A national mapping agency flies its own surveys of towns, roads and river banks. It needs a long-endurance folding survey quadcopter with a five-lens mapping camera: one lens looks straight down and four look obliquely, so that one flight gives both maps and façades. Crews of one or two drive to the site, carry the aircraft across fields and often start from rough grass. The same aircraft must also lift other instruments.

The agency buys by open tender and keeps its aircraft for years. Its own workshop does the repairs, so damaged arms and motors must be quick to change. This is a premium product: flight time and picture quality count for more than price, but tooling must suit a small yearly number.

The maker is an ordinary small-aircraft firm. It has machining, sheet cutting, printing, composite and electronics shops, and suppliers for castings, mouldings, forgings, springs, wire forms, motors and batteries.

| Need | Target or limit |
|---|---|
| Hover time without payload | 90 min |
| Payload | 2.5 kg |
| Mass ready to fly, with the mapping camera | 7 kg at most |
| Folded, with propellers, landing gear and camera packed apart | within 500 × 280 × 240 mm |
| Weather protection of the body | IP66 |
| Air temperature | −10 to 45 °C |
| Touchdown at full load, also on one end of the landing gear | 0.5 m/s without lasting damage |
| Clearance under the camera on flat ground | at least 30 mm |
| Setting up in the field | one person, at most one hand tool, no loose small parts |
| Changing an arm or a motor | no soldering |
| Volume | 120 aircraft a year |

# The design

## What ninety minutes asks for

Endurance sets the size of everything. I take a pack of 56 cells of the 18650 size, 14 in series and 4 in parallel: 50.4 V × 14 Ah = 706 Wh. Ninety minutes then allows 706 / 1.5 = 470 W in hover. The cells alone weigh 56 × 47.5 g = 2.66 kg. My mass budget with the camera is 6.25 kg.

Such low power needs large, slow propellers, and the long arms that carry them must still fold into a 500 mm case.

| Choice | Taken | Also weighed | Why it loses |
|---|---|---|---|
| Propellers | 22 inch | 18 inch | Power rises by 22/18, from 470 to 574 W: 74 min |
| Folding | Front arms 30 mm lower than rear ones | All at one level | A folded arm reaches 289 mm from its pin to the motor, but the pins on one side are 217 mm apart, so the arms collide |
| Arm | Wound carbon tube | Aluminium tube of the same section | About 70 against 185 GPa, at 1.7 times the mass |
| Landing gear | Leg and skid in one plate | Skid glued to the leg's edge | The legs splay 22°, so the ground peels the seam open |
| Main deck | Power board as frame plate | Plate plus separate board | A second plate and more heavy wiring |

The motors stand on an 815 mm diagonal. Fore and aft the arm tips are 566 mm apart, so the 559 mm propellers pass with a few millimetres in plan and 30 mm in height.

## Thrust and torque at each rotor

With 2.5 kg aboard, the parts as chosen come to about 8.7 kg, or 21.3 N a rotor. The motor and propeller give 43 N at 1.2 N m and 4,200 rpm. Torque follows thrust, so hover asks 1.2 × 21.3 / 43 = 0.59 N m, which is nearly all of the 0.6 N m continuous rating. The pack's 40 A limit holds the four rotors together to about 139 N, 1.6 times the weight; motor heat has almost no margin.

The propeller sits on a threaded coupling whose hand makes the drive tighten it. An M3 set screw in the nut bears in a groove under the thread and holds it under braking.

## Arms that fold but don't ring

Each arm turns on a 5 mm hardened pin in two lined bushes. A captive M4 screw pulls the arm's tongue toward the frame. The tongue stands 0.3 mm clear, so the pull presses the ends of the fork's ears onto the hinge block, and bending bypasses the pin.

- Screw: its lever has two wings, each 15 mm long. About 23 N on both gives 0.7 N m, and 0.7 N m / (0.2 × 4 mm) = 875 N.
- Ears: 875 × 36.9 / 18.8 = about 1,720 N. They bear 10.5 mm above and below the axis, so the joint opens at 18 N m.
- Full thrust: 43 N × 0.303 m = 13.0 N m, less about 1 for the arm's own weight, gives 12 N m. That needs 0.7 × 12 / 18 = 0.47 N m at the screw; its nylon patch takes part of the other 0.23, and how much must be measured before release. One wing alone, at 0.5 N m, would let the joint open at 12.9 N m. A single lever 21 mm long would match the two wings, but could strike the folded rear arm's clamp, which leaves 16.5 mm over the front locks.
- Waist, 3 mm thick: 124 MPa of pull and about 69 of twist make √(124² + 3 × 69²) = 172 MPa. The screws are turned from cold-drawn bar that yields at 350 MPa or more.

A folded arm held on its side asks about 0.38 kg × 9.81 × 0.27 m = 1 N m. Two friction washers at the pin should hold 1.2 to 2.5 N m, still to be tested.

Two blades pass an arm on each turn. With the camera, at 7.06 kg, that is 89 Hz in hover. The arm's first mode on its hinge is estimated at 103 Hz sideways and 112 Hz upright. Hence the high-modulus fibre, with a wall of 2.5 mm at 100 mm along the arm and 1.5 mm at the tip. The bore never widens outward, so the mandrel draws out at the root.

## Standing and landing

Each leg is 4.5 mm plate. Its tapered tab wedges in a bracket under an eccentric lever, and a key pin off centre lets it in one way only. A post behind the bracket ties it to the deck and the battery tray, so landing loads go into the frame.

## A steady camera

The camera hangs on five silicone mounts: 4 × 2 + 8 = 16 N/mm. With 0.85 kg it bounces at √(16,000 / 0.85) / 2π = 22 Hz, half the rotors' 44 turns a second. Unequal posts tilt it 9° nose-up, to stand level when the aircraft leans forward in cruise. A slack wire tethers it. Four thumb screws clamp the camera's posts to the payload plate; bushes bonded to the plate keep them when they are undone, and a nylon patch locks their threads.

## What 120 a year allows

That number won't pay for moulds, so shapes come from printing, routing, milling and laser cutting.

| Pieces | Material | Process, and what it asks |
|---|---|---|
| Canopy, lower shell, fins, end caps, camera body, cell holders, receiver bridge | PA12 | Powder printing; walls from 0.8 mm, bosses and ducts built in |
| Side and end plates, upper deck, tray, chin tie, payload plate | Phenolic laminate, 2 mm | Routing; rounded inner corners |
| Power deck, camera board | FR4 | Etched and reflowed |
| Hinge blocks, arm roots, leg posts | Aluminium 7075-T6 | Milling; corner radii to suit the cutter |
| Legs | Aluminium 7075-T6 | Routing, grooved on both faces |
| Motor saddles, clamp caps, leg brackets and levers | Aluminium 6061-T6 | Milling |
| Coupling studs and nuts, propeller covers, window ring, camera posts and bushes | Aluminium 6061-T6 | Turning |
| Arm tubes | Insulation winding, laid up as carbon and epoxy prepreg | Wrapped on a steel mandrel |
| Hinge pins; lock screws and the camera's thumb screws | Stainless 420; 303 | Turning; pins hardened and ground |
| Leg shoes, lock levers | Stainless 304 | Laser |
| Gaskets, battery and autopilot pads, filters; coamings; lead seals | Foam; ABS; silicone | Laser |
| Cell links; current bars | Nickel-plated steel DC01; copper | Laser, then welded; soldered |

Motors, propellers, speed controllers, autopilot, satellite receiver, radio, protection board, camera modules, mounts, connectors and fan are bought.

## Leads, air and rain

Three motor leads in one jacket run through each hinge block and tube. A coil in the tube gives slack for folding. Their plugs pass every hole, and slit silicone seals close round them afterwards. A fan draws air through a visor, a standpipe and a filter, over the controllers and out at the tail. Each cover closes on a ring of foam 3 mm thick, squeezed to 2 mm.

## Building it and opening it again

1. Screw hinge blocks and controllers to the power deck, and the end plates to the blocks.
2. Bond each tube to its root and clamp on the motor; pin the arms and plug their leads while the deck is open.
3. Add gaskets, side plates and leg brackets.
4. Weld the pack, and hang it on its tray.
5. Fit the avionics, shell, canopy, camera, legs and propellers.

Covers and camera go on after the frame is complete, and come off with frame and arms left whole.

## Against the brief

None of the changes I ask for is in the model below yet, and all of them hold up its release.

| Target | Verdict |
|---|---|
| 90 min | Missed: about 78 min estimated, and 63 with the camera. Three-bladed propellers will take off a little more. Would the agency accept that, or pay for cells with at least 90 / 78 = 1.15 times the energy at the same weight? |
| 2.5 kg payload | To be tested: thrust is enough, but motor heat has almost no margin and the blades pass close under the arm's first mode; it needs motors with a higher continuous rating, proved at 45 °C |
| 7 kg | Missed: the parts add up to about 7.06 kg, over my 6.25 kg budget. Carbon legs, at 1.6 against 2.8 g/cm³, save 2 × 67 g and make it 6.93 kg. The 70 g left won't cover the new motors, propellers and finned plate: a tenth more on motors of 180 g is already 4 × 18 = 72 g. The rest must come off the hinge blocks and arm roots, whose strength, like the legs', is to be worked out |
| Folded size | Met: about 440 × 245 × 209 mm of the 500 × 280 × 240 allowed, over the undone lock levers and the camera's thumb screws |
| IP66 | Missed: the open-cell filters shed rain but not a jet or fine dust; the camera is unsealed too and must be kept out of rain, though IP66 is asked of the body only. Close both air openings and lead the heat out through a finned plate, still to be sized |
| −10 to 45 °C | To be tested; the tube's glue gap is at least 0.15 mm, as aluminium grows and carbon hardly does. The cells' output at −10 °C, and the heat at 45 °C with the air openings closed, are to be worked out first |
| 0.5 m/s touchdown | To be tested; about 425 MPa estimated at the skid's notches, against 503 at yield |
| 30 mm clearance | Met: 41.8 − 42.7 × sin 9° = 35 mm under the tilted camera's rear feet; the mounts sag 0.5 mm, which leaves over 4 mm for the legs' give |
| Field set-up | Met: legs, arms and camera lock by hand, and the one tool is a 1.5 mm hexagon key for the propellers. The camera's thumb screws are captive, where four plain M3 nuts would be loose and need a 5.5 mm spanner as well |
| No soldering | Met: leads are plugged. How quick a change is remains to be timed; six canopy screws come out before the plugs can be reached, and the rear arms' plugs also lie under the upper deck, which eight more screws hold |
| 120 a year | Not costed; no piece made here needs a mould |

Each aluminium leg weighs about 157 g, which is part of the excess weight and so of the lost minutes. At 8.7 kg the blades pass at 99 Hz, close under the arm's 103 Hz, and hard climbs run through it. The frame's own give lowers the arm's figure further. The propellers must have three blades, slim enough to keep the same speed; these pass at 1.5 × 99 = 148 Hz, but cost some flight time. Without payload, at 6.2 kg, they pass at 148 × √(6.2 / 8.7) = 125 Hz, not far above the arm's 112 Hz upright, and quick descents run through that. The autopilot must therefore keep the rotors from dwelling near 112 / 3 × 60 = 2,240 rpm. The first aircraft's arms must be tap-tested before it flies at all.

design.py (build123d, millimetres) builds the pieces and their assembly, and ends with product, the parts list, where each made piece names the folder of its shop programs. Its other words: bodies: what moves as one, the first standing still; joins: how the copies of a body hold; joints: a tree, each at 0 in the pose drawn; stops: copies that meet at the end of a range; cables: drawn only; order: each copy with the way it comes from, and how far; show: about six seconds of the product at work; carries: the load of its use; yearly: how many are made in a year; spec: the ratings, loads, sizes and flows of such a product; drives: what moves each axis; tools: tool points with their payload; balances: it walks, flies, swims or balances. Part 1 of 4:

FILE: design.py
"""Long-endurance folding survey quadcopter with a five-lens mapping camera. The nose points to -y, the aircraft's left is +x."""

import collections
import functools
import math

from build123d import *


# ---------------------------------------------------------------- airframe
HALF_WIDTH, HALF_LENGTH = 55, 123  # over the covers and the power deck
ROOT_X, ROOT_Y = 45, 111  # where an arm's axis meets its hinge block
ARM_ANGLE, ARM_LENGTH = 34.7, 302  # from the cross axis; from the block to the motor
DECK_Z, DECK_T = 266, 2  # the front arms hang under the power deck, the rear ones stand on it
DECK_TOP = DECK_Z + DECK_T
PLATE_T = 2
BLOCK_NEAR, BLOCK_FAR = 14, 19  # from an arm's axis to the deck, and to the block's other face
BLOCK_H = BLOCK_NEAR + BLOCK_FAR
FRONT_Z, REAR_Z = DECK_Z - BLOCK_NEAR, DECK_TOP + BLOCK_NEAR
CHIN_Z, UPPER_Z = DECK_Z - BLOCK_H, DECK_TOP + BLOCK_H
CORNERS = {"front left": (1, -1), "rear left": (1, 1), "rear right": (-1, 1), "front right": (-1, -1)}
CLEAR = {2: 2.4, 2.5: 2.9, 3: 3.4, 4: 4.5}  # clearance holes
PITCH = {2: 0.4, 2.5: 0.45, 3: 0.5, 4: 0.7}
M3_DEPTH = 7  # of blind threads
PILOT, INSERT_D, INSERT_L = 1.7, 4, 3  # for 2.2 thread-forming screws; for M3 heat-set inserts

# ---------------------------------------------------------------- arm fold (u along the arm, v toward the hinge)
PIVOT_U, PIVOT_V, FOLD = 13, 11.8, 125.5
PIN_D, PIN_PLAY, PIN_HEAD_D, PIN_HEAD_T, PIN_RELIEF = 5, 0.02, 8, 1.6, (4.6, 1)
PIN_L, PIN_THREAD, PIN_DEPTH, PIN_SLOT, PIN_WASHER_T = 25.5, 3, 6, (1.2, 0.8), 0.5  # it ends short of the ear, so that its screw draws the fork in
BUSH_D, BUSH_L, FRICTION_D, FRICTION_T = 7, 5, 11, 0.9
FRICTION_GLUE, FRICTION_LEAD_IN = 0.05, 0.3  # the fork slides over the bonded washers with play, which the pin's screw then takes up
KNUCKLE_R, KNUCKLE_H, STOP_H, STOP_FACE, EAR_BULGE = 5.5, 14, 21, (9, 11), 2
BLOCK_WALL, BLOCK_PAD, BLOCK_END_X, BLOCK_END_Y, BLOCK_R = 6, 11, 12, 75, 3.5  # the pad keeps the lock's thread blind
BLOCK_BOLTS = [(32, 116.5), (41.5, 103.7)]  # upright M3, in both faces
BLOCK_SIDE = [(87, -14), (80, -14), (87, 10)]  # y, height over the arm's axis
LEAD_V, LEAD_WAY, PHASES_D, COAX_D, TWIN_Z = -3.8, 8, 4.5, 1.1, (-0.9, 2.5)  # way for the leads; in front they lie one over the other
SEAL_U, SEAL_T, SEAL_SQUEEZE, SEAL_SLIT, GROMMET_BORE, LEAD_IN = (0, -6), 6, 0.6, 0.4, 10, 0.6  # two slit seals line the way
SLEEVE_L, SLEEVE_W, SLEEVE_H, SLEEVE_CHAMFER, JOINT_GAP = 36, 30, 26, 2.2, 0.3
FORK_L, FORK_H, FORK_WALL, FORK_R = 31, 16, 2.5, 3.3
FORK_RELIEF = 11.5, 20  # thins the ears behind the knuckle, so that the pin's screw can draw them in
SPIGOT_L, SPIGOT_W, SPIGOT_H, SPIGOT_CHAMFER, SPIGOT_BORE = 25, 23.6, 19.6, 3.6, 17
SPIGOT_POCKET, SPIGOT_POCKET_R, SPIGOT_POCKET_L = (21, SPIGOT_BORE), 5, 22  # lightens the spigot, and ends short of the grommet's seat
TONGUE_X, TONGUE_T, TONGUE_H = 13, 5, 21
BUTT_V, TONGUE_DRAW = -2, 0.3  # the ears butt on the block as far as this v; the tongue is relieved, so that the lock screw presses them home
LOCK_X, STUD_X, STUD_Z, STUD_HOLE = 25.5, 17.5, 6.3, 5.5  # the end plate's screw heads enter the tongue
LOCK_THREAD, LOCK_THREAD_L, LOCK_SHANK_D, LOCK_KEEP, LOCK_TURNS = 4, 5, 3, 1.5, 10.5  # captive screw
WAVE_T = 0.5  # DIN 137 washer under its knob, pressed flat
LOCK_NECK = WAVE_T + TONGUE_T + PLATE_T
KNOB_D, KNOB_RIM, KNOB_H, STEM_D, STEM_H = 14, 2, 7.5, 6.5, 10
KEY_D, KEY_FLATS, KEY_H, KEY_THREAD_L = 5.6, 3.8, 1.7, 5
LOCK_LEVER_L, LOCK_LEVER_W, LOCK_LEVER_SLOT, LOCK_LEVER_EYE, LOCK_LEVER_T = 15, 5.6, 1.9, 9, 1.9  # each of two wings, from the axis; longer ones could strike a folded rear arm
LOCK_ANGLES = [-70, -110, -30, -160]  # where the levers stand when tight

# ---------------------------------------------------------------- arm tube: half width, half height, chamfer
TUBE_ROOT, TUBE_TIP = (14, 12, 3.5), (10.5, 10.5, 9)
TAPER_END, TUBE_END = ARM_LENGTH - 18, ARM_LENGTH + 22.5
TUBE_WALL, FULL_WALL_U, TIP_WALL = 2.5, 100, 1.5  # lengthwise plies drop off toward socket and tip
SOCKET_DRAFT, GLUE_GAP = 0.25, 0.15  # the glue takes up the spigot's growth with warmth
LEAD_SLOT_U, LEAD_SLOT_L, LEAD_SLOT_W = ARM_LENGTH - 32, 14, 6
COIL_U, COIL_PITCH, COIL_R, COIL_CORNERS = 72, 50, 6.35, 20  # slack in the leads

# ---------------------------------------------------------------- motor mount, fin and end cap
ROTOR_TILT, SEAT_U, SEAT_Z = 5, 0.6, 24  # the motor's seat, from the arm's axis at ARM_LENGTH
SADDLE_IN, SADDLE_OUT, SADDLE_TOP_W, MOUNT_W, SADDLE_FLANK = -17, 21, 25, 34, 22
SADDLE_ROOF, SADDLE_POCKET, SADDLE_R, SADDLE_RELIEF = 4, (2, 0, 32, 21), 3.3, 12
CLAMP_U, CLAMP_V, CLAMP_GAP, CLAMP_SEAT, CLAMP_GRIP = (-11, 12.5), 14.5, 0.6, 20.5, 7.1
NUT_NOTCH_W, NUT_NOTCH_BACK, NUT_NOTCH_R, CLAMP_HEAD_D = 5.1, 3.1, 2, 4.9  # the notches keep M2.5 nuts from turning
CAP_IN, CAP_OUT, CAP_H, CAP_CHAMFER = -14.5, 23.6, 13.5, 10
VEE = TUBE_TIP[0] + TUBE_TIP[1] - TUBE_TIP[2]  # half diagonal of the clamped diamond
TIP_SCREW_U, TIP_SCREW_HOLE, TIP_TAB_T, TIP_TAB_W, PLUG_D, PLUG_L = 14, 2.5, 1.5, 12, 13.6, 14
TIP_POCKET_Z, TIP_POCKET_WALL = 8.5, 1.6  # the cap is hollow above its plug
FIN_TOP, FIN_TIP, FIN_T = (39.5, 27), (15.5, -91), 5  # (u, z) on the outer face
FIN_WIDTHS = [(0, 8.5), (19, 13), (120, 8.7)]  # distance from the top, half width
ANTENNA, FEED_WAY = (100, 11, 0.8), (4.4, 30, 4)  # the strip, and the channel in which its lead and plug pass

# ---------------------------------------------------------------- motor 6007, coupling and propeller
MOTOR_D, MOTOR_H, BELL_Z, BELL_RIM, MOTOR_BASE_D, MOTOR_BASE_T = 68, 22.5, 6.5, 12.5, 34, 5
MOTOR_BOLTS = [(u, v) for u in (-10, 10) for v in (-7.5, 7.5)]  # M3 on a 25 circle
STATOR_D, STATOR_H, STATOR_Z, STATOR_BORE, SLOTS, MAGNETS = 60, 7, 8.5, 20, 24, 28
TOOTH_W, YOKE_HOLES, YOKE_HOLE_D, YOKE_PCD = 3, 12, 5, 27
SHAFT_D, BEARING_D, BEARING_W, BEARING_Z = 6, 13, 5, (2, 12)  # bearings 686
BELL_PCD, PROP_PCD, PROP_PILOT = 18, 20, 6
STUD_D, STUD_FLANGE, STUD_H, STUD_FLOOR, STUD_BORE = 36, 3.5, 12, 2.5, 24.5
COUPLING_THREAD, COUPLING_PITCH, COUPLING_TURNS, RELIEF_L, RELIEF_DEPTH = 30, 1, 9, 1.5, 1.1  # M30 x 1
KEEPER_Z, KEEPER_L, KEEPER_GROOVE, KEEPER_BACK, KEEPER_TURNS = 2.2, 4, 3.9, 3, 10  # an M3 set screw in the nut's skirt bears in a groove under the stud's thread
NUT_D, NUT_H, NUT_DEPTH, NUT_PILOT_H = 37, 13.5, 9.6, 3
HUB_D, HUB_H, COVER_D, COVER_T = 38, 7.5, 30, 2
PROP_D, PROP_PITCH = 559, 203
BLADE = [(10, 22, 6.6), (20, 22, 6.2), (36, 25, 5), (70, 42, 4.4), (110, 50, 3.8), (160, 45, 3), (210, 36, 2.3), (255, 25, 1.6), (273, 15, 1.2), (PROP_D / 2, 6, 0.8)]  # radius, chord, thickness
BLADE_ANGLES = [30, 45, 20, 10]  # from each arm's axis

# ---------------------------------------------------------------- side plates, decks and posts
SIDE_OUTLINE = [(-92, 231), (-27, 231), (-27, 214), (27, 214), (27, 238), (39, 241), (39, 250), (50, 256), (92, 261), (92, UPPER_Z), (13, UPPER_Z), (-56, 269), (-92, 269)]  # y, z
CANOPY_SCREWS = [(-21.5, 290.5), (27, 307.5), (86, 307)]
SHELL_SCREWS, PAD_SCREWS = [(-53, 226.5), (33, 244.5), (82.5, 258)], [(-20, 220.5), (-2, 239)]  # into the shell, and into the leg post
TAB_D = 9
SIDE_GROOVES = [[(-78, 246), (-33, 246), (0, 260)], [(-52, 232), (-52, 246), (-63, 260)], [(-57, 246), (-65, 236), (-71, 236)], [(-47, 246), (-45, 260), (-38, 267)],
                [(-21, 283), (-20, 257), (5, 264), (17, 270), (32, 271)], [(5, 264), (5, 257), (13, 245), (27, 244)], [(17, 270), (43, 279)], [(27, 299), (28, 279)], [(-40, 238), (-10, 237)]]
SIDE_GROOVE_W, SIDE_GROOVE_DEPTH = 1.587, 0.4
END_PLATE_W = 70
CLEAT_Y, CLEAT_SIZE, CLEAT_PITCH, CLEAT_BOLT_X = (-33.5, 38), (10, 14, 8), 7, 48.5
DECK_POSTS, POST_D = [(40, 0), (-40, 0), (14, -72), (-14, -72)], 6.35
TRAY_POST_L, TRAY_POST_STUD, TRAY_POST_DEPTH, STANDOFF_FLATS = 75, 8, 9, 5.5
TRAY_TOP = DECK_Z - TRAY_POST_L
TRAY_Z = TRAY_TOP - PLATE_T
TRAY_POSTS = [(side * x, y) for x, y in ((36, -89), (43, 76.7)) for side in (1, -1)]
TRAY_OUTLINE = [(15, -83), (15, -97), (38, -95), (46.5, -82), (46.5, 103), (37, 117), (15, 117), (15, 101)]  # notched for the pack's leads
UPPER_OUTLINE = [(22, -77), (48, -10), (48, 80), (51.8, 86), (51.8, 95.5), (35, 119.8)]
DECK_SLOTS, DECK_SLOT = [(22.5, -92), (-22.5, -92)], (11, 24)  # for the front arms' leads
BATTERY_PLUG, BELLY_PLUG, DATA_PLUG = (0, -107), (5.5, -116), (-6, -116)  # under the deck
PLUG_TALL = 10  # of the XT30 and XT60 sockets
DRIVE_PLUG, SIGNAL_PLUG, AUTOPILOT_PLUG, RADIO_PLUG, FAN_PLUG = (12, 9), (28, 6), (8, 78), (-10, 78), (0, 104)  # on top of it

# ---------------------------------------------------------------- covers
WALL, CANOPY_WALL, RIM_T, SHELL_LAND, DRAFT = 1.2, 1, 1.6, 2, 0.6
EDGE_R = 3
FLOOR_Z, CREASE_Z, FLOOR_HALF, NOSE_HALF = 174, 196, 38, 18.5
BULGE_HALF, TAIL_Y, TAIL_SEAM, NOSE_RIB_D = 62, 125, (104, 0.8, 0.3), 4  # the seam: y, width, depth
SHELL_BOSSES, SHELL_BOSS_D, FLUTE_D, FLUTE_OUT = [(42, -90), (42, 0)], 17, 17, 14.5
SPARE_POINT, TETHER_POINT = (24, -76), (0, -48)  # rims for other payloads, and for the eye of the payload's tether
WELL_D, WELL_FLOOR, PILASTER_R = 6.6, 4, 7
GASKET_T, GASKET_GAP, GASKET_W = 3, 2, 3  # closed-cell foam, squeezed by a third
COAMING = [(-58, DECK_TOP), (-38, DECK_TOP + 11), (49, DECK_TOP + 11), (BLOCK_END_Y, UPPER_Z)]  # y, z: the canopy's seat climbs over the cleats to the rear blocks
CROWN_HALF, SHOULDER_X = 22, 60
CANOPY_ROWS = [(-128, 276, 250), (-97, 304, 267), (-70, 321, 281), (-42, 336, 294), (-8, 347.5, 306), (25, 351, 312), (58, 349, 311), (84, 343.5, 308), (105, 334, 302), (128, 316, 291)]  # y, crown edge z, shoulder z
VISOR_Z, VISOR_H, VISOR_BACK, VISOR_POST = 298, 5.5, [(26, -80), (38, -62), (56, -55)], (26, -96, 2.4)  # the air goes in under the brow
BROW_OUT, BROW_H, NOSE_LIP, NOSE_LIP_H = 1.8, 2.2, 0.8, 2
LOUVRES, LOUVRE_H, LOUVRE_BACK = [(293.8, -96, -66), (289.6, -93, -74)], 3, [(33, -112), (28, -98), (42, -66), (56, -63)]  # z, from y, to y: the grilles beside the visor
FAN_Y, FAN_SIZE, FAN_PITCH, FAN_BORE, FAN_HUB = -46, (40, 10), 32, 37.4, 21
DUCT_W, DUCT_TOP, FILTER_T = 39, 314, 3  # a standpipe over the fan keeps out what rain the visor lets in
OUTLET_W, OUTLET_Y, OUTLET_Z, OUTLET_H, OUTLET_WEIR = 52, (80, 105), 320, 6, (42, 327, 340)  # hooded slot in the tail, and the window behind its weir

# ---------------------------------------------------------------- legs (y along the skid, s up the leg, n outward)
SKID_X, LEG_SPLAY, LEG_T = 154.5, 22, 4.5
LEG_Y, LEG_W, LEG_TOP = 3, 26, 247.5
MOUTH_S, TAB_TAPER, TAB_NOSE, SEAT_CLEAR = 228, 6, 0.8, 0.6  # the leg's tab wedges in a tapered seat
TAB_HALF = LEG_W / 2 - (LEG_TOP - MOUTH_S) * math.tan(math.radians(TAB_TAPER))
KEY_PIN, KEY_PIN_L, KEY_SLOT = (5, 244), 6, 3.6  # off centre, so that a leg goes in one way only
LEG_EDGE = [(43, 73, 3), (43, 144, 3), (LEG_Y - LEG_W / 2, 190, 3), (LEG_Y - LEG_W / 2, MOUTH_S), (LEG_Y - TAB_HALF, LEG_TOP, 3.5), (LEG_Y + TAB_HALF, LEG_TOP, 3.5), (LEG_Y + LEG_W / 2, MOUTH_S),
            (LEG_Y + LEG_W / 2, 215, 3), (28, 201), (70, 161, 3), (77, 150, 3), (77, 63, 2), (9, 25, 3)]
LEG_NOTCHES = [(25, 196), (40, 180.5), (57, 165), (69, 149.5), (69, 134), (69, 118.5), (69, 103), (69, 87.5), (69, 72), (62, 60), (41, 49), (18, 38)]
LEG_GROOVE, LEG_GROOVE_W, LEG_GROOVE_DEPTH = [(5, 224), (5, 194), (57, 150), (57, 68), (-18, 26)], 6.35, 0.6
SKID_EDGE = [(12, 19, 3), (158, 10.5, 2.5), (158, 4, 2.5), (60, 0), (-194, 0, 2), (-194, 8.5, 2), (-66, 21), (-47, 21, 3)]
SKID_GROOVE = [(26, -3), (4, 13), (-6, 6), (-17, 14), (-31, 14), (-41, 6), (-55, 13), (-71, -3)]  # a zigzag, as wide and deep as the leg's groove
NOTCH_W, NOTCH_L, NOTCH_PITCH, SKID_EYE, SKID_EYE_D = 4.4, 22, 15.5, (-186, 4.4), 3.2
EDGE_BREAK = 0.3  # chamfer round the faces and grooves of leg and skid, which are handled; cut but not drawn
FRONT_NOTCH, REAR_NOTCH = (-170, 7.5, 45, 7), (35, 9, 125, 8)  # first root y and s, lean, count
BRACKET_W, BRACKET_Z, BRACKET_PLAY = 38, 216, 0.3
LEG_PAD, PAD_SQUEEZE, SHOE_SIZE, SHOE_DROP = (18, 5, 2), 0.5, (26, 14.2, 0.76), 0.2  # the cam works on a steel shoe with a rubber pad under it
CHANNEL_FLOOR, SHOE_N = -LEG_T / 2, LEG_T / 2 + LEG_PAD[2] - PAD_SQUEEZE
BRACKET_SCREWS = [(side * 16, z) for side in (1, -1) for z in (220.5, 229)]
CAM_R, CAM_THROW, CAM_PAST, CAM_OPEN, CAM_W, CAM_HANDLE = 3.8, 1, 20, 125, 22, 23
CAM_HUB_D, CAM_HUB_W = 5.4, 26.2  # its hubs locate it between the cheeks
DOWEL_D, DOWEL_L, PIN_CLEAR = 3, 36, 0.1
CAM_PIN = 243, SHOE_N + SHOE_SIZE[2] + CAM_R + CAM_THROW * math.cos(math.radians(CAM_PAST))  # s, n
CROSS_PIN = 231.5, LEG_T / 2 + PIN_CLEAR + DOWEL_D / 2
LEG_POST_AT, LEG_POST_SIZE = (43, 9.5), (6.5, 7)  # it ties the bracket to deck and tray
POST_PAD, POST_PAD_Z, POST_PAD_T, POST_PAD_FLARE = 23.5, 217, 3, 3  # its pad stands in a notch of the shell, behind the side plate
POST_WINDOWS = [(-8.5, 252.2, 25, 17.5), (17.8, 247.5, 7.4, 27), (-2, 227, 12, 14)]  # y, z, width, height

# ---------------------------------------------------------------- battery 14S4P
CELL_D, CELL_L, CELL_BUTTON, CELL_PITCH, PARALLEL, PACK_Y = 18.4, 65, 1.2, 19.4, 4, LEG_POST_AT[1]
ROWS = [4, 5] * 6 + [2]  # cells in each row, from the tail; the posts stand beside the short ones
CELL_POCKET, PLUS_BORE, HOLDER_FLOOR, HOLDER_WALL, HOLDER_H, HOLDER_EAR = 18.6, 10, 0.8, 0.8, 6, (6.8, 9)
BUS_T, BUS_W, BUS_TAB, BUS_PLAY, BAR_T, WELD_HOLE = 0.3, 11, 10.5, 0.3, 0.46, 6
SENSE_D, TAP_ROWS = 0.8, (1, 3, 4, 6, 8, 10, 12)  # in each of these rows a balance wire leaves the strip above and the strip below
PACK_COVER_T, LOWER_PAD_T, UPPER_PAD = 0.25, 3, (18, 150, 7)
SENSE_WAY = (4, 66, 18, 30)  # x, y, width, length: the lower balance wires' way through the pad
PACK_Z = TRAY_TOP + LOWER_PAD_T + PACK_COVER_T
CELL_Z = PACK_Z + HOLDER_FLOOR
PACK_TOP = CELL_Z + CELL_L + HOLDER_FLOOR
BMS_SIZE, BMS_Y, BMS_BOLTS, BMS_SOCKET = (72, 46, 9), 49, [(x, y) for x in (-31, 31) for y in (-18, 18)], 9
FUSE_SIZE, FUSE_AT, FUSE_BOLTS = (16, 34, 10), (-8, -21), [(0, 12), (0, -12)]

# ---------------------------------------------------------------- avionics
ESC_SIZE, ESC_AT, ESC_BOLT = (23, 48, 11), (33, 41), 19
AUTOPILOT_SIZE, AUTOPILOT_Y, AUTOPILOT_PAD_T = (44, 90, 24), 23, 2
GNSS_SIZE, GNSS_Y, RADIO_SIZE, RADIO_Y, UNIT_BOLT = (40, 40, 12), 38, (50, 30, 14), 93, 15
BRIDGE_X, BRIDGE_FOOT, BRIDGE_H, BRIDGE_T = 25.5, (5, 14), 30, 2  # lifts the compass away from the battery's current
BELLY_SOCKET, CHARGE_SOCKET, VENT, POWER_BUTTON_Z = (0, 15), (16, 85), (-16, 85), 186
Port = collections.namedtuple("Port", "thread pitch flange face tail panel nut_flats nut_t")
BELLY_PORT, CHARGE_PORT = Port(10, 0.75, 13, 3, 12, 2.8, 12, 2.5), Port(16, 1.5, 20, 4, 15, 2 + WALL, 19, 3)  # M8 and M12 sockets, IEC 61076-2
VENT_PORT, BUTTON_PORT = Port(12, 1, 16, 4, 10, 2 + WALL, 18, 6), Port(12, 0.75, 14, 1.5, 10, WALL, 14, 3)
BELLY_MATE, CHARGE_MATE, PORT_PLAY = (8, 7, 3), (12, 9, 4), 0.3  # the plug's thread, its depth, the solder cups' length
PLUG_REACH, PLUG_RING, PLUG_BODY, PLUG_BEND, PLUG_ARM = 6.5, (11, 16), 10, 23, 24  # angled M8 plug

# ---------------------------------------------------------------- payload mount and camera
DAMPERS, DAMPER_D, DAMPER_H, DAMPER_STUD, DAMPER_SEAT_T = [(24, -14), (-24, -14), (24, -48), (-24, -48), (0, -75)], 15, 15, 10, 6.5
DAMPER_FLATS, DAMPER_PLATE, DAMPER_WALL, SEAT_RECESS, TETHER_HOLE = 13, 1.5, 2, (11, 4.5), (0, -64)
TAIL_POSTS, BELLY_POST_D, BELLY_POST_L, BELLY_THREAD_L, RING_D, RING_H = [(22, 110), (-22, 110)], 7.5, 12.5, 6.6, 20, 2
BELLY_Z, DAMPER_TOP = TRAY_Z - BELLY_POST_L, FLOOR_Z - RING_H
PAYLOAD_Z = DAMPER_TOP - DAMPER_H - DAMPER_SEAT_T - PLATE_T
CAMERA_POSTS = [(44, -92, 10), (-44, -92, 10), (44, -2, 24), (-44, -2, 24)]  # x, y, length
CAMERA_BUSH_D, CAMERA_BUSH_H, CAMERA_KEEP = 8, 5, 1.5  # the bush's short thread keeps the thumb screw
CAMERA_KNOB_D, CAMERA_KNOB_H, CAMERA_WAIST_D, CAMERA_THREAD_L = 10, 4.5, 2.2, 4.5
CAMERA_NECK = CAMERA_BUSH_H + PLATE_T
CAMERA_Y, CAMERA_Z, CAMERA_TILT, CAMERA_WALL, LID_BOSS_T = -60.8, 41.8, 9, 1.5, 4.5
HOUSING_ROWS = [(9.5, 44, 7), (19.5, 62, 5), (69, 64, 5)]  # height over the feet, half size, corner radius
LID_ROWS = [(69, 64, 5), (80, 60, 6), (89, 52.5, 7), (93, 47, 7)]
FOOT_X, FOOT_D = 39.7, 6
CORD_D, CORD_HOLE, CORD_FLATS, CORD_HEAD, CORD_TAIL = 3.8, 8, 7.3, (11, 4.8), 7.2  # the lead and its bushing, in the rear scoop
DATA_X, DATA_D, DATA_BODY, DATA_DEPTH, DATA_MOUTH = -22, 15, 11, 7, (8.4, 2.6)  # USB-C socket of the upright module, beside it
BUTTON_AT, LAMP_AT, BUTTON_D, BUTTON_BODY, LAMP_D, LAMP_BODY, PANEL_DEPTH = (-34, 50), (-17, 57), 17, 12, 7, 5, 3.5
LID_SCREWS, DIMPLES = [(-51, 64.5), (48, 64.5)], [(-56, 50), (-6, 50), (-2, 65)]
SCOOP_AT, SCOOP_L, SCOOP_W, SCOOP_LAMP_X = (53.5, 80.5), 72, 21, 19
RING_OUT, RING_BORE, RING_T, RING_SPIGOT, RING_LIP, GLASS_D, GLASS_T = 76, 66, 5, 71, 1.5, 68, 2
MODULE_AT, MODULE_SIZE, MODULE_SHIFT, LENS_D, LENS_L = (43.5, -20, 44), (42, 56, 9), -11.5, 24, 22
MODULE_BOLTS, NADIR_SIZE, NADIR_LENS, NADIR_BOLT = (-30, 8), (40, 40, 9), (22, 32), 15
CARRIER_Z, CARRIER_T, CARRIER_BOLT, CARRIER_WINDOW = 59, 3, (15, -42), (37, -31, 12, 26)
CAMERA_BOARD, CAMERA_BOARD_BOLT, CAMERA_BOARD_Z, CAMERA_PLUG_PITCH = (58, 58, 1.6), 25, 67, 11

BASE, HUNG = (Align.CENTER, Align.CENTER, Align.MIN), (Align.CENTER, Align.CENTER, Align.MAX)
SUBTRACT = Mode.SUBTRACT


# ================================================================ helpers
def sin(angle):
    return math.sin(math.radians(angle))


def cos(angle):
    return math.cos(math.radians(angle))


def tan(angle):
    return math.tan(math.radians(angle))


def turned(point, angle, about=(0, 0)):
    x, y = point[0] - about[0], point[1] - about[1]
    return about[0] + x * cos(angle) - y * sin(angle), about[1] + x * sin(angle) + y * cos(angle)


def mirrored(half):
    """The points of an outline's +x half, completed."""
    return [*half, *[(-p[0], *p[1:]) for p in reversed(half)]]


def outline(points, radius=0):
    """A closed outline. A point's third number is the radius of that corner."""
    with BuildSketch() as sketch:
        Polygon(*[p[:2] for p in points], align=None)
        for p in points:
            if r := p[2] if len(p) > 2 else radius:
                fillet(sketch.vertices().sort_by_distance((*p[:2], 0))[0], r)
    return sketch.sketch


def track(points, width):
    """What a round cutter leaves along a line."""
    with BuildSketch() as sketch:
        for a, b in zip(points, points[1:]):
            SlotCenterPoint(((a[0] + b[0]) / 2, (a[1] + b[1]) / 2), b, width)
    return sketch.sketch


def flatted(d, flats):
    """A circle with two flats."""
    with BuildSketch() as sketch:
        Circle(d / 2)
        Rectangle(2 * d, flats, mode=Mode.INTERSECT)
    return sketch.sketch


def level(z):
    return Plane.XY.offset(z)


def facing(at, way):
    return Plane(origin=at, z_dir=way).location


def standing(points, z):
    return [Pos(p[0], p[1], z) for p in points]


def on_sides(points, x):
    return [facing((side * x, y, z), (side, 0, 0)) for side in (1, -1) for y, z in points]


def hole(at, way, d, depth, mode=SUBTRACT):
    with Locations(facing(at, way)):
        Cylinder(d / 2, depth, align=BASE, mode=mode)


def boss(at, way, d, height):
    hole(at, way, d, height, Mode.ADD)


def drill_depth(thread, depth):
    return depth + 3 * PITCH[thread]


def tapped(at, way, thread, depth):
    """A blind tapped hole: the thread, the core beyond it and the drill's point."""
    core, deep = thread - PITCH[thread], drill_depth(thread, depth)
    hole(at, way, thread, depth)
    hole(at, way, core, deep)
    with Locations(facing(Vector(at) + Vector(way) * deep, way)):
        Cone(core / 2, 0, core / 2 / tan(59), align=BASE, mode=SUBTRACT)


def spin(profile):
    """Revolves a profile of (radius, z) about z."""
    revolve(Plane.XZ * outline(profile), Axis.Z)


def faceted(facets, inside, inset=0, across=(-1, 1, 1)):
    """A symmetric convex body. Each facet is given by three of its points, on one side."""
    with BuildPart() as body:
        with Locations(inside):
            Box(400, 400, 400)
        for points in facets:
            planes = []
            for signs in ((1, 1, 1), across):
                a, b, c = (Vector(*[v * s for v, s in zip(p, signs)]) for p in points)
                normal = (b - a).cross(c - a).normalized()
                normal *= math.copysign(1, normal.dot(a - Vector(inside)))
                origin = a - normal * inset
                if all((normal - p.z_dir).length > 1e-6 for p in planes):
                    planes.append(Plane(origin=origin, z_dir=normal))
            for plane in planes:
                split(bisect_by=plane, keep=Keep.BOTTOM)
    return body.part


def corner(u, v):
    """A point near the front left hinge, from the arm's root, along the body's axes."""
    return turned((u, v), -ARM_ANGLE)


def on_arm(x, y):
    """A point of the body near the front left hinge, as (u, v) of the arm."""
    return turned((x - ROOT_X, y + ROOT_Y), ARM_ANGLE)


CORNER_X = ROOT_X - (HALF_LENGTH - ROOT_Y) * tan(ARM_ANGLE)
CORNER_Y = ROOT_Y - (HALF_WIDTH - ROOT_X) / tan(ARM_ANGLE)
PLAN = [(CORNER_X, -HALF_LENGTH), (HALF_WIDTH, -CORNER_Y), (HALF_WIDTH, CORNER_Y), (CORNER_X, HALF_LENGTH)]


def walls(plan):
    """Upright facets along a half plan, closed at both ends."""
    line = [(0, plan[0][1]), *plan, (0, plan[-1][1])]
    return [[(*a, 0), (*b, 0), (*b, 1)] for a, b in zip(line, line[1:])]


def flat(z):
    return [(0, 0, z), (1, 0, z), (0, 1, z)]


def plan_band(inset, width, y0, y1):
    """A band along the body's outline, between y0 and y1."""
    with BuildSketch() as band:
        add(offset(outline(mirrored(PLAN)), -inset, kind=Kind.INTERSECTION, mode=Mode.PRIVATE) if inset else outline(mirrored(PLAN)))
        add(offset(outline(mirrored(PLAN)), -inset - width, kind=Kind.INTERSECTION, mode=Mode.PRIVATE), mode=SUBTRACT)
        with Locations((0, (y0 + y1) / 2)):
            Rectangle(4 * HALF_WIDTH, y1 - y0, mode=Mode.INTERSECT)
    return band.sketch


# ================================================================ hinge
def block_holes(hand=1):
    """Tapped holes of a hinge block: mouth, way, thread, depth (None: through the wall)."""
    end = ROOT_Y - HALF_LENGTH + PLATE_T
    holes = [((x - ROOT_X, ROOT_Y - y, z), (0, 0, way), 3, M3_DEPTH) for x, y in BLOCK_BOLTS for z, way in ((BLOCK_NEAR, -1), (-BLOCK_FAR, 1))]
    holes += [((HALF_WIDTH - ROOT_X, ROOT_Y - y, z), (-1, 0, 0), 3, None) for y, z in BLOCK_SIDE]
    holes += [((STUD_X - ROOT_X, end, z), (0, 1, 0), 2.5, None) for z in (STUD_Z, -STUD_Z)]
    holes += [((LOCK_X - ROOT_X, end, 0), (0, 1, 0), LOCK_THREAD, LOCK_THREAD_L + 1)]
    return [((hand * x, y, z), (hand * a, b, c), thread, depth) for (x, y, z), (a, b, c), thread, depth in holes]


@functools.cache
def make_hinge_block_a():
    """Front left as drawn, rear left upside down. The origin is the arm's root."""
    end, side, tail, nose = ROOT_Y - HALF_LENGTH + PLATE_T, HALF_WIDTH - ROOT_X, ROOT_Y - BLOCK_END_Y, BLOCK_END_X - ROOT_X
    flank, pivot = SLEEVE_W / 2, (PIVOT_U, PIVOT_V)
    stop = [corner(*turned((PIVOT_U + u, flank), FOLD, pivot)) for u in STOP_FACE]  # the folded arm's ears rest here
    run_out = [stop[1], (side, stop[1][1] + stop[1][0] - side, BLOCK_R), (side, 22), (side - 2, 22), (side - 2, 14)]
    with BuildPart() as block:
        body = [(nose, end, 1), (end * tan(ARM_ANGLE), end), (side, side / tan(ARM_ANGLE)), (side, tail, 1), (side - BLOCK_WALL, tail, 1), (side - BLOCK_WALL, 19, BLOCK_R),
                (-14, end + BLOCK_PAD, BLOCK_R), (-22, end + BLOCK_PAD, 2), (-27, end + BLOCK_WALL, BLOCK_R), (nose, end + BLOCK_WALL, 1)]
        extrude(level(-BLOCK_FAR) * outline(body), BLOCK_H)
        inner = PIVOT_V - KNUCKLE_R
        tangent = turned((corner(*pivot)[0] + KNUCKLE_R, corner(*pivot)[1]), 45, corner(*pivot))
        knuckle = [corner(-1, inner - 2 * BLOCK_R), corner(0, inner - 2 * BLOCK_R), (*corner(0, inner), BLOCK_R), corner(PIVOT_U, inner), tangent, *run_out]
        extrude(level(-KNUCKLE_H / 2) * outline(knuckle), KNUCKLE_H)
        extrude(level(-STOP_H / 2) * outline([corner(-1, flank - 4), corner(0, flank - 4), (*corner(0, flank), BLOCK_R), stop[0], *run_out]), STOP_H)
        boss((*corner(*pivot), -KNUCKLE_H / 2), (0, 0, 1), 2 * KNUCKLE_R, KNUCKLE_H)
        hole((*corner(*pivot), -KNUCKLE_H / 2), (0, 0, 1), BUSH_D, KNUCKLE_H)
        chamfer([e for e in block.edges().filter_by(GeomType.CIRCLE) if abs(e.radius - BUSH_D / 2) < 0.01 and e.is_closed], 0.3)
        hole((*corner(0, LEAD_V), 0), (*corner(-1, 0), 0), LEAD_WAY, 16)
        with Locations(facing((*corner(0, LEAD_V), 0), (*corner(-1, 0), 0))):
            Cone(LEAD_WAY / 2 + LEAD_IN, LEAD_WAY / 2, LEAD_IN, align=BASE, mode=SUBTRACT)
        for at, way, thread, depth in block_holes():
            tapped(at, way, thread, depth) if depth else hole(at, way, thread, BLOCK_WALL + 4)
    return block.part


def make_hinge_block_b():
    with BuildPart() as block:
        add(mirror(make_hinge_block_a(), Plane.YZ, mode=Mode.PRIVATE))
    return block.part


TONGUE_WAY = (*turned((0, 1), ARM_ANGLE), 0)  # into the tongue, on the arm's axes


def tongue_at(x, z, depth=0):
    return (*on_arm(x, -HALF_LENGTH - TONGUE_T + depth), z)


def octagon(half_width, half_height, cut):
    """The section of an arm."""
    side = [(half_width - cut, -half_height), (half_width, cut - half_height), (half_width, half_height - cut), (half_width - cut, half_height)]
    return outline(mirrored(side))


def sleeve_plan():
    """Its ears swell round the pin, and slope away so that they swing past the block. Their ends butt on it, and carry the arm's bending past the pin."""
    flank = SLEEVE_W / 2
    return outline([(0, -flank), (SLEEVE_L, -flank), (SLEEVE_L, flank), (PIVOT_U + 7.5, flank, 4), (PIVOT_U + 2.5, flank + EAR_BULGE, 5), (PIVOT_U - 3.5, flank + EAR_BULGE, 5), (JOINT_GAP, PIVOT_V), (0, BUTT_V)])


def fork_section():
    """Seen from the hinge's side."""
    with BuildSketch() as section:
        with Locations((FORK_L / 2 - FORK_R, 0)):
            RectangleRounded(FORK_L + 2 * FORK_R, FORK_H, FORK_R)
        with Locations((FORK_L - FORK_RELIEF[0] / 2, 0)):
            RectangleRounded(*FORK_RELIEF, FORK_R)
    return section.sketch


def make_arm_root():
    """Fork, lock tongue and spigot. It is the same either way up, and so serves both hands."""
    flank = SLEEVE_W / 2
    with BuildPart() as root:
        extrude(sleeve_plan(), SLEEVE_H / 2, both=True)
        chamfer([e for e in root.edges() if abs(e.center().Z) > SLEEVE_H / 2 - 0.01 and JOINT_GAP + 0.01 < e.center().X < SLEEVE_L - 0.01], SLEEVE_CHAMFER)
        extrude(Plane.YZ.offset(SLEEVE_L) * octagon(SPIGOT_W / 2, SPIGOT_H / 2, SPIGOT_CHAMFER), SPIGOT_L)
        chamfer(root.faces().sort_by(Axis.X)[-1].edges(), 0.5)
        inner, outer = on_arm(TONGUE_X, -HALF_LENGTH - TONGUE_DRAW), on_arm(TONGUE_X, -HALF_LENGTH - TONGUE_T)
        heel = outer[0] - (flank + outer[1]) / tan(ARM_ANGLE)
        tongue = [(*inner, 1), (*outer, 1.5), (heel, -flank, BLOCK_R), (heel + 4, -flank), (heel + 4, 4 - flank), (0, 4 - flank),
                  (0, inner[1] - inner[0] * tan(ARM_ANGLE), FORK_R)]
        extrude(outline(tongue), TONGUE_H / 2, both=True)
        extrude(Plane.XZ.offset(flank - FORK_WALL) * fork_section(), -SLEEVE_W, mode=SUBTRACT)
        hole((FORK_L - FORK_R - 1, 0, 0), (1, 0, 0), SPIGOT_BORE, 2 * SPIGOT_L)
        extrude(Plane.YZ.offset(SLEEVE_L + SPIGOT_L) * window(0, 0, *SPIGOT_POCKET, SPIGOT_POCKET_R), SPIGOT_POCKET_L, dir=(-1, 0, 0), mode=SUBTRACT)
        hole((PIVOT_U, PIVOT_V, -SLEEVE_H), (0, 0, 1), PIN_D, 2 * SLEEVE_H)
        hole(tongue_at(LOCK_X, 0), TONGUE_WAY, LOCK_THREAD, TONGUE_T)
        hole(tongue_at(LOCK_X, 0, LOCK_KEEP), TONGUE_WAY, CLEAR[LOCK_THREAD], TONGUE_T - LOCK_KEEP)
        for z in (STUD_Z, -STUD_Z):
            hole(tongue_at(STUD_X, z), TONGUE_WAY, STUD_HOLE, TONGUE_T)
    return root.part


def make_hinge_pin():
    """Hardened and ground; the wheel runs out in the relief under the head. Its screw, set to 0.7 N m, draws the fork onto the friction washers."""
    r, waist = (PIN_D - PIN_PLAY) / 2, PIN_RELIEF[0] / 2
    with BuildPart() as pin:
        spin([(0, -PIN_HEAD_T), (PIN_HEAD_D / 2 - 0.3, -PIN_HEAD_T), (PIN_HEAD_D / 2, 0.3 - PIN_HEAD_T), (PIN_HEAD_D / 2, 0), (waist, 0), (waist, PIN_RELIEF[1]), (r, PIN_RELIEF[1]),
              (r, PIN_L - 0.4), (r - 0.4, PIN_L), (0, PIN_L)])
        tapped((0, 0, PIN_L), (0, 0, -1), PIN_THREAD, PIN_DEPTH)
        with Locations((0, 0, -PIN_HEAD_T)):
            Box(PIN_HEAD_D, *PIN_SLOT, align=BASE, mode=SUBTRACT)
    return pin.part


def make_friction_washer():
    """Skimmed to thickness. Two of them hold a folded arm against its weight."""
    with BuildPart() as washer:
        Cylinder(FRICTION_D / 2, FRICTION_T, align=BASE)
        chamfer(washer.edges().sort_by(Axis.Z)[-1], FRICTION_LEAD_IN)
        Hole(PIN_D / 2 + 0.1)
    return washer.part


def make_lock_screw():
    """Its waist runs free in the tongue's thread, which keeps it when it is undone. z = 0 bears on the wave washer."""
    neck, r = -LOCK_NECK, LOCK_THREAD / 2
    with BuildPart() as screw:
        with BuildSketch(Plane.XZ):
            with BuildLine():
                Polyline((STEM_D / 2, KNOB_H), (STEM_D / 2, STEM_H), (KEY_D / 2, STEM_H), (KEY_D / 2, STEM_H + KEY_H), (0, STEM_H + KEY_H), (0, neck - LOCK_THREAD_L), (r - 0.5, neck - LOCK_THREAD_L),
                         (r, neck - LOCK_THREAD_L + 0.5), (r, neck), (LOCK_SHANK_D / 2, neck), (LOCK_SHANK_D / 2, 0), (KNOB_D / 2, 0), (KNOB_D / 2, KNOB_RIM))
                TangentArc((KNOB_D / 2, KNOB_RIM), (STEM_D / 2, KNOB_H), tangent=(0, 1))
            make_face()
        revolve(axis=Axis.Z)
        with Locations((0, KEY_FLATS / 2 + 1, STEM_H), (0, -KEY_FLATS / 2 - 1, STEM_H)):
            Box(STEM_D, 2, KEY_H, align=BASE, mode=SUBTRACT)
        tapped((0, 0, STEM_H + KEY_H), (0, 0, -1), 2, KEY_THREAD_L)
    return screw.part


def make_lock_lever():
    with BuildPart() as lever:
        with BuildSketch():
            Circle(LOCK_LEVER_EYE / 2)
            for side in (1, -1):
                end = side * (LOCK_LEVER_L - LOCK_LEVER_W / 2), 0
                add(track([(0, 0), end], LOCK_LEVER_W))
                add(track([(side * 6.5, 0), end], LOCK_LEVER_SLOT), mode=SUBTRACT)
            add(flatted(KEY_D + 0.2, KEY_FLATS + 0.2), mode=SUBTRACT)
        extrude(amount=LOCK_LEVER_T)
    return lever.part


def soft_plug(seat, bores, slit=0):
    """A silicone disc that is squeezed into a hole; bores: (x, diameter). Slits let it close round leads that have their plugs on."""
    with BuildPart() as plug:
        Cylinder((seat + SEAL_SQUEEZE) / 2, SEAL_T, align=BASE)
        for x, d in bores:
            hole((x, 0, 0), (0, 0, 1), d, SEAL_T)
            if slit:
                with Locations((x + math.copysign(seat / 2, x), 0, 0)):
                    Box(seat, slit, SEAL_T, align=BASE, mode=SUBTRACT)
    return plug.part


def make_lead_seal():
    return soft_plug(LEAD_WAY, [(0, PHASES_D)], SEAL_SLIT)


def make_twin_lead_seal():
    return soft_plug(LEAD_WAY, zip(TWIN_Z, (PHASES_D, COAX_D)), SEAL_SLIT)


def make_root_grommet():
    """The leads slide through it as the arm folds."""
    return soft_plug(SPIGOT_BORE, [(0, GROMMET_BORE)])


# ================================================================ arm
def tube_section(u):
    share = min((u - SLEEVE_L) / (TAPER_END - SLEEVE_L), 1)
    return [a + (b - a) * share for a, b in zip(TUBE_ROOT, TUBE_TIP)]


def tube_body():
    """The outside: square at the root, it turns into a diamond at the tip."""
    with BuildPart() as body:
        loft([Plane.YZ.offset(u) * octagon(*tube_section(u)) for u in (SLEEVE_L, TAPER_END, TUBE_END)], ruled=True)
    return body.part

def tube_mandrel(past=0):
    """The inside: the socket for the spigot, then a wall that thins as the load falls. It nowhere widens toward the tip, and so draws out at the root."""
    def grown(w, h, c, by):
        return w + by, h + by, c + by * (2 - math.sqrt(2))

    spigot = SPIGOT_W / 2, SPIGOT_H / 2, SPIGOT_CHAMFER
    rows = [(SLEEVE_L - past, grown(*spigot, GLUE_GAP + (SPIGOT_L + past) * tan(SOCKET_DRAFT))), (SLEEVE_L + SPIGOT_L, grown(*spigot, GLUE_GAP)),
            (FULL_WALL_U, grown(*tube_section(FULL_WALL_U), -TUBE_WALL)), *[(u, grown(*TUBE_TIP, -TIP_WALL)) for u in (TAPER_END, TUBE_END + past)]]
    with BuildPart() as mandrel:
        loft([Plane.YZ.offset(u) * octagon(*section) for u, section in rows], ruled=True)
    return mandrel.part


def lead_slot():
    """For the motor's leads, on top."""
    with BuildSketch() as slot:
        with Locations((LEAD_SLOT_U, 0)):
            SlotOverall(LEAD_SLOT_L, LEAD_SLOT_W)
    return slot.sketch


def make_arm_tube():
    """Carbon and epoxy prepreg, roll-wrapped on a steel mandrel; its lay-up keeps the arm's first bending mode above the blades' passing in hover.
    From inside: 0.05 of glass scrim, 0.4 of 436 GPa fibre at +-45 degrees, the same fibre lengthwise to make up the wall, and 0.2 of twill under clear lacquer."""
    with BuildPart() as tube:
        add(tube_body())
        add(tube_mandrel(1), mode=SUBTRACT)
        extrude(lead_slot(), SLEEVE_H / 2, mode=SUBTRACT)
        hole((ARM_LENGTH + TIP_SCREW_U, 0, 0), (0, 0, -1), TIP_SCREW_HOLE, SLEEVE_H / 2)
    return tube.part


MOTOR_ON_TIP = Pos(SEAT_U, 0, SEAT_Z) * Rot(0, -ROTOR_TILT, 0)
CLAMP_NUTS = [(u, v, -CLAMP_SEAT - u * tan(ROTOR_TILT)) for u in CLAMP_U for v in (CLAMP_V, -CLAMP_V)]  # their seats, from the motor's
CLAMP_HEADS = [(u, v, z - CLAMP_GRIP) for u, v, z in CLAMP_NUTS]  # below, where a straight driver reaches them


def nut_notch(u, v):
    return window(u, v + math.copysign(5 - NUT_NOTCH_BACK, v), NUT_NOTCH_W, 10, NUT_NOTCH_R)


def make_motor_saddle():
    """The origin is the motor's seat; the vee and the split face follow the arm."""
    with BuildPart() as saddle:
        section = [(SADDLE_TOP_W / 2, 0), (MOUNT_W / 2, -SADDLE_FLANK), (MOUNT_W / 2, -SEAT_Z - 4)]
        extrude(Plane.YZ.offset(SADDLE_IN) * outline(mirrored(section)), SADDLE_OUT - SADDLE_IN)
        vee = [(0, VEE), *mirrored([(VEE - CLAMP_GAP / 2, CLAMP_GAP / 2), (MOUNT_W, CLAMP_GAP / 2), (MOUNT_W, -VEE)])]
        extrude(MOTOR_ON_TIP.inverse() * (Plane.YZ * outline(vee)), MOUNT_W, both=True, mode=SUBTRACT)
        extrude(level(-SADDLE_ROOF) * window(*SADDLE_POCKET, SADDLE_R), -SEAT_Z, mode=SUBTRACT)
        hole((0, 0, 0), (0, 0, -1), SADDLE_RELIEF, SADDLE_ROOF)
        for u, v in MOTOR_BOLTS:
            hole((u, v, 0), (0, 0, -1), CLEAR[3], SADDLE_ROOF)
        for u, v, z in CLAMP_NUTS:
            extrude(level(z) * nut_notch(u, v), -z, dir=(0, 0, 1), mode=SUBTRACT)
            hole((u, v, z), (0, 0, -1), CLEAR[2.5], 8)
    return saddle.part


def make_clamp_cap():
    with BuildPart() as cap:
        half = [(VEE - CLAMP_GAP / 2, -CLAMP_GAP / 2), (MOUNT_W / 2, -CLAMP_GAP / 2), (MOUNT_W / 2, CAP_CHAMFER - CAP_H), (MOUNT_W / 2 - CAP_CHAMFER, -CAP_H)]
        extrude(Plane.YZ.offset(CAP_IN) * outline([(0, -VEE), *mirrored(half)]), CAP_OUT - CAP_IN)
        with Locations(*[MOTOR_ON_TIP * Pos(seat) for seat in CLAMP_HEADS]):
            Cylinder(CLEAR[2.5] / 2, CLAMP_GRIP, align=BASE, mode=SUBTRACT)
            Cylinder(CLAMP_HEAD_D / 2, CAP_H, align=HUNG, mode=SUBTRACT)
        hole((TIP_SCREW_U, 0, 0), (0, 0, -1), TIP_SCREW_HOLE, CAP_H)
    return cap.part


def make_end_cap():
    """Closes the tube's end. A screw through its tab, the clamp cap and the tube goes into its plug."""
    face, half = CAP_OUT + 0.3, MOUNT_W / 2
    facets = [[(22, 0, 25.6), (22, 1, 25.6), (FIN_TOP[0], 0, FIN_TOP[1])], [(FIN_TOP[0], 0, FIN_TOP[1]), (FIN_TOP[0], 1, FIN_TOP[1]), (FIN_TIP[0], 0, FIN_TIP[1])],
              [(face, half, 2), (22, SADDLE_TOP_W / 2, 25.6), (34, 13.2, 2)], [(face, half, 2), (face, half, 0), (34, 13.2, 2)],
              [(face, half, CAP_CHAMFER - CAP_H), (face, half - CAP_CHAMFER, -CAP_H), (34, 13.2, CAP_CHAMFER - CAP_H)], flat(-CAP_H - TIP_TAB_T), [(21, 0, 0), (21, 1, 0), (21, 0, 1)]]
    inside, across = (28, 0, 15), (1, -1, 1)
    with BuildPart() as cap:
        add(faceted(facets, inside, across=across))
        add(faceted([*facets[:3], flat(TIP_POCKET_Z - TIP_POCKET_WALL)], inside, TIP_POCKET_WALL, across), mode=SUBTRACT)  # its pocket follows top, back and flanks
        extrude(Plane.XZ * outline([(face, -CAP_H), (face, 0), (face - 30 * tan(ROTOR_TILT), 30), (0, 30), (0, -CAP_H)]), MOUNT_W, both=True, mode=SUBTRACT)
        extrude(level(-CAP_H) * track([(TIP_SCREW_U + 1, 0), (face, 0)], TIP_TAB_W - 2), -TIP_TAB_T)
        boss((face + 1, 0, 0), (-1, 0, 0), PLUG_D, PLUG_L + 1)
        chamfer(cap.faces().sort_by(Axis.X)[0].edges(), 0.6)
        hole((TIP_SCREW_U, 0, -CAP_H), (0, 0, -1), TIP_SCREW_HOLE, TIP_TAB_T)
        hole((TIP_SCREW_U, 0, -PLUG_D / 2), (0, 0, 1), PILOT, 6)
    return cap.part


FIN_LEAN = math.degrees(math.atan2(FIN_TOP[0] - FIN_TIP[0], FIN_TOP[1] - FIN_TIP[1]))
FIN_FACE = Plane(origin=(FIN_TOP[0], 0, FIN_TOP[1]), x_dir=(0, 1, 0), z_dir=(-cos(FIN_LEAN), 0, sin(FIN_LEAN)))  # y runs down the blade, z into it
ANTENNA_ON_TIP = FIN_FACE.location * Pos(0, 4, FIN_T / 2)


def make_fin():
    with BuildPart() as fin:
        add(make_end_cap())
        extrude(FIN_FACE * outline(mirrored([(half, max(down, 1)) for down, half in FIN_WIDTHS])), FIN_T)
        extrude(Plane.XZ * outline([(23.9, -CAP_H - 0.5), (22, -46), (28, -CAP_H - 0.5)]), 2, both=True)  # rib
        with Locations(FIN_FACE.location * Pos(0, 60, FIN_T / 2 + 0.4)):
            Box(ANTENNA[1] + 0.4, 130, ANTENNA[2] + 0.8, mode=SUBTRACT)  # guide for the antenna strip
        hole((CAP_OUT - PLUG_L, 0, 2.6), (1, 0, 0), FEED_WAY[0], 21)  # for its coaxial lead
        with Locations(FIN_FACE.location * Pos(0, FEED_WAY[1] / 2 - 2, FIN_T / 2 + ANTENNA[2])):
            Box(*FEED_WAY, align=BASE, mode=SUBTRACT)
    return fin.part


# ================================================================ motor 6007 (bought), coupling, propeller
def make_motor_base():
    top, bore = BEARING_Z[1] + BEARING_W, BEARING_D / 2
    with BuildPart() as base:
        spin([(bore, 0), (MOTOR_BASE_D / 2, 0), (MOTOR_BASE_D / 2, MOTOR_BASE_T), (STATOR_BORE / 2 + 1.5, MOTOR_BASE_T), (STATOR_BORE / 2 + 1.5, STATOR_Z), (STATOR_BORE / 2, STATOR_Z), (STATOR_BORE / 2, top),
              (bore, top), (bore, BEARING_Z[1]), (bore - 1, BEARING_Z[1]), (bore - 1, BEARING_Z[0] + BEARING_W), (bore, BEARING_Z[0] + BEARING_W)])
        for u, v in MOTOR_BOLTS:
            hole((u, v, 0), (0, 0, 1), 3, MOTOR_BASE_T)
        with PolarLocations(MOTOR_BASE_D / 2, 4):
            Cylinder(3.5, MOTOR_BASE_T, align=BASE, mode=SUBTRACT)
    return base.part


def make_motor_stator():
    with BuildPart() as stator:
        with BuildSketch(level(STATOR_Z)):
            Circle(STATOR_D / 2)
            Circle(STATOR_D / 2 - 1, mode=SUBTRACT)
            with PolarLocations(STATOR_D / 2, SLOTS, 180 / SLOTS):
                Rectangle(4, 1.6, mode=SUBTRACT)
            with PolarLocations(STATOR_D / 2 - 6.5, SLOTS):
                Rectangle(12, TOOTH_W)
            Circle(18)
            with PolarLocations(YOKE_PCD / 2, YOKE_HOLES):
                Circle(YOKE_HOLE_D / 2, mode=SUBTRACT)
            Circle(STATOR_BORE / 2, mode=SUBTRACT)
        extrude(amount=STATOR_H)
    return stator.part


def make_motor_windings():
    with BuildPart() as windings:
        with BuildSketch(level(STATOR_Z - 1.5)):
            with PolarLocations(0, SLOTS):
                add(outline([(18.1, -2), (28.6, -3.3, 1), (28.6, 3.3, 1), (18.1, 2)]))
        extrude(amount=STATOR_H + 3)
        with Locations((0, 0, STATOR_Z - 1.5)):
            add(Cylinder(18.8, 1.4, align=BASE, mode=Mode.PRIVATE) - Cylinder(17, 1.4, align=BASE, mode=Mode.PRIVATE))  # links between the coils
        add(make_motor_stator(), mode=SUBTRACT)
    return windings.part


def make_motor_bell():
    r, rim, hub = MOTOR_D / 2, BELL_Z + BELL_RIM, BEARING_Z[1] + BEARING_W
    with BuildPart() as bell:
        spin([(r - 1.5, BELL_Z), (r - 0.3, BELL_Z), (r, BELL_Z + 0.3), (r, rim - 0.6), (r - 0.8, rim), (STUD_D / 2 + 1, MOTOR_H - 0.5), (STUD_D / 2, MOTOR_H), (SHAFT_D / 2, MOTOR_H), (SHAFT_D / 2, hub),
              (SHAFT_D / 2 + 1, hub), (SHAFT_D / 2 + 1, hub + 0.7), (12, hub + 0.7), (14, MOTOR_H - 1.8), (STUD_D / 2, MOTOR_H - 1.8), (r - 1.5, rim - 1.2)])
        with Locations((0, 0, STATOR_Z + STATOR_H / 2)):
            with PolarLocations(r - 2.5, MAGNETS):
                Box(2.4, 5.4, STATOR_H + 1)
        with BuildSketch(level(rim - 1.1)):
            with PolarLocations(0, 6):
                add(outline([(20.5, -7), (28, -11), (30, 0), (28, 11), (20.5, 7)], 2))
        extrude(amount=6, mode=SUBTRACT)  # air windows
        for k in range(4):
            hole((*turned((BELL_PCD / 2, 0), 90 * k), MOTOR_H), (0, 0, -1), 3, MOTOR_H - hub)
    return bell.part


def make_motor_shaft():
    r, groove = SHAFT_D / 2, BEARING_Z[0] - 0.75
    with BuildPart() as shaft:
        spin([(0, 0), (r - 0.3, 0), (r, 0.3), (r, groove), (2, groove), (2, BEARING_Z[0]), (r, BEARING_Z[0]), (r, MOTOR_H + 2), (r - 0.4, MOTOR_H + 2.4), (0, MOTOR_H + 2.4)])
    return shaft.part


def make_motor_bearing():
    inner, outer = SHAFT_D / 2 + 0.02, BEARING_D / 2
    with BuildPart() as bearing:
        spin([(inner, 0), (4.1, 0), (4.1, 0.4), (5.4, 0.4), (5.4, 0), (outer, 0), (outer, BEARING_W), (5.4, BEARING_W), (5.4, BEARING_W - 0.4), (4.1, BEARING_W - 0.4), (4.1, BEARING_W), (inner, BEARING_W)])
    return bearing.part


def stud_profile():
    r, neck = COUPLING_THREAD / 2, STUD_FLANGE + KEEPER_GROOVE
    return [(SHAFT_D / 2 + 0.015, 0), (STUD_D / 2, 0), (STUD_D / 2, STUD_FLANGE), (r - RELIEF_DEPTH, STUD_FLANGE), (r - RELIEF_DEPTH, neck), (r, neck), (r, STUD_H - 0.7), (r - 0.7, STUD_H),
            (STUD_BORE / 2, STUD_H), (STUD_BORE / 2, STUD_FLOOR), (SHAFT_D / 2 + 0.015, STUD_FLOOR)]


def make_coupling_stud():
    """Screwed to the bell. Its thread is handed, so that the drive tightens the propeller's nut; the keeper holds that under braking."""
    with BuildPart() as stud:
        spin(stud_profile())
        with PolarLocations(BELL_PCD / 2, 4):
            Cylinder(CLEAR[3] / 2, STUD_FLOOR, align=BASE, mode=SUBTRACT)
    return stud.part


def make_coupling_nut():
    r, pilot = COUPLING_THREAD / 2, PROP_PILOT / 2 - 0.03
    with BuildPart() as nut:
        spin([(r + 0.5, 0), (NUT_D / 2 - 0.5, 0), (NUT_D / 2, 0.5), (NUT_D / 2, NUT_H - 1), (NUT_D / 2 - 1, NUT_H), (pilot, NUT_H), (pilot, NUT_H + NUT_PILOT_H - 0.5), (pilot - 0.5, NUT_H + NUT_PILOT_H), (0, NUT_H + NUT_PILOT_H),
              (0, NUT_DEPTH), (r + 0.2, NUT_DEPTH), (r + 0.2, NUT_DEPTH - RELIEF_L), (r, NUT_DEPTH - RELIEF_L), (r, 0.5)])
        with Locations((0, 0, NUT_DEPTH)):
            with PolarLocations(PROP_PCD / 2, 4, 45):
                Cylinder(1.5, NUT_H, align=BASE, mode=SUBTRACT)
        hole((0, 0, KEEPER_Z), (1, 0, 0), 3, NUT_D)
    return nut.part


def make_propeller_cover():
    with BuildPart() as cover:
        spin([(PROP_PILOT / 2, 0), (COVER_D / 2, 0), (COVER_D / 2, COVER_T - 0.5), (COVER_D / 2 - 0.5, COVER_T), (PROP_PILOT / 2, COVER_T)])
        with PolarLocations(PROP_PCD / 2, 4, 45):
            Hole(CLEAR[3] / 2)
    return cover.part


def blade_section(r, chord, thick):
    rise = min(max((r - HUB_D / 2) / 45, 0), 1)  # the blade leaves the hub flat and takes up its pitch
    twist = rise * math.degrees(math.atan2(PROP_PITCH, 2 * math.pi * max(r, 64)))
    shape = [(0.4, 0), (0.33, 0.36), (0.08, 0.5), (-0.3, 0.36), (-0.6, 0), (-0.3, -0.36), (0.08, -0.5), (0.33, -0.36)]
    points = [turned((chord * (a + 0.1 * (1 - rise)), thick * b + rise * chord * 0.16 * (0.4 - a) * (a + 0.6)), twist) for a, b in shape]
    with BuildSketch(Plane.YZ.offset(r)) as section:
        with BuildLine():
            Spline(*[(y, z + HUB_H / 2) for y, z in points], periodic=True)
        make_face()
    return section.sketch


@functools.cache
def make_propeller_ccw():
    with BuildPart() as propeller:
        blade = loft([blade_section(*row) for row in BLADE])
        add(blade.rotate(Axis.Z, 180))
        spin([(0, 0), (HUB_D / 2, 0, 1.5), (HUB_D / 2, HUB_H, 2), (0, HUB_H)])
        Hole(PROP_PILOT / 2)
        with PolarLocations(PROP_PCD / 2, 4, 45):
            Hole(3.1 / 2)
    return propeller.part
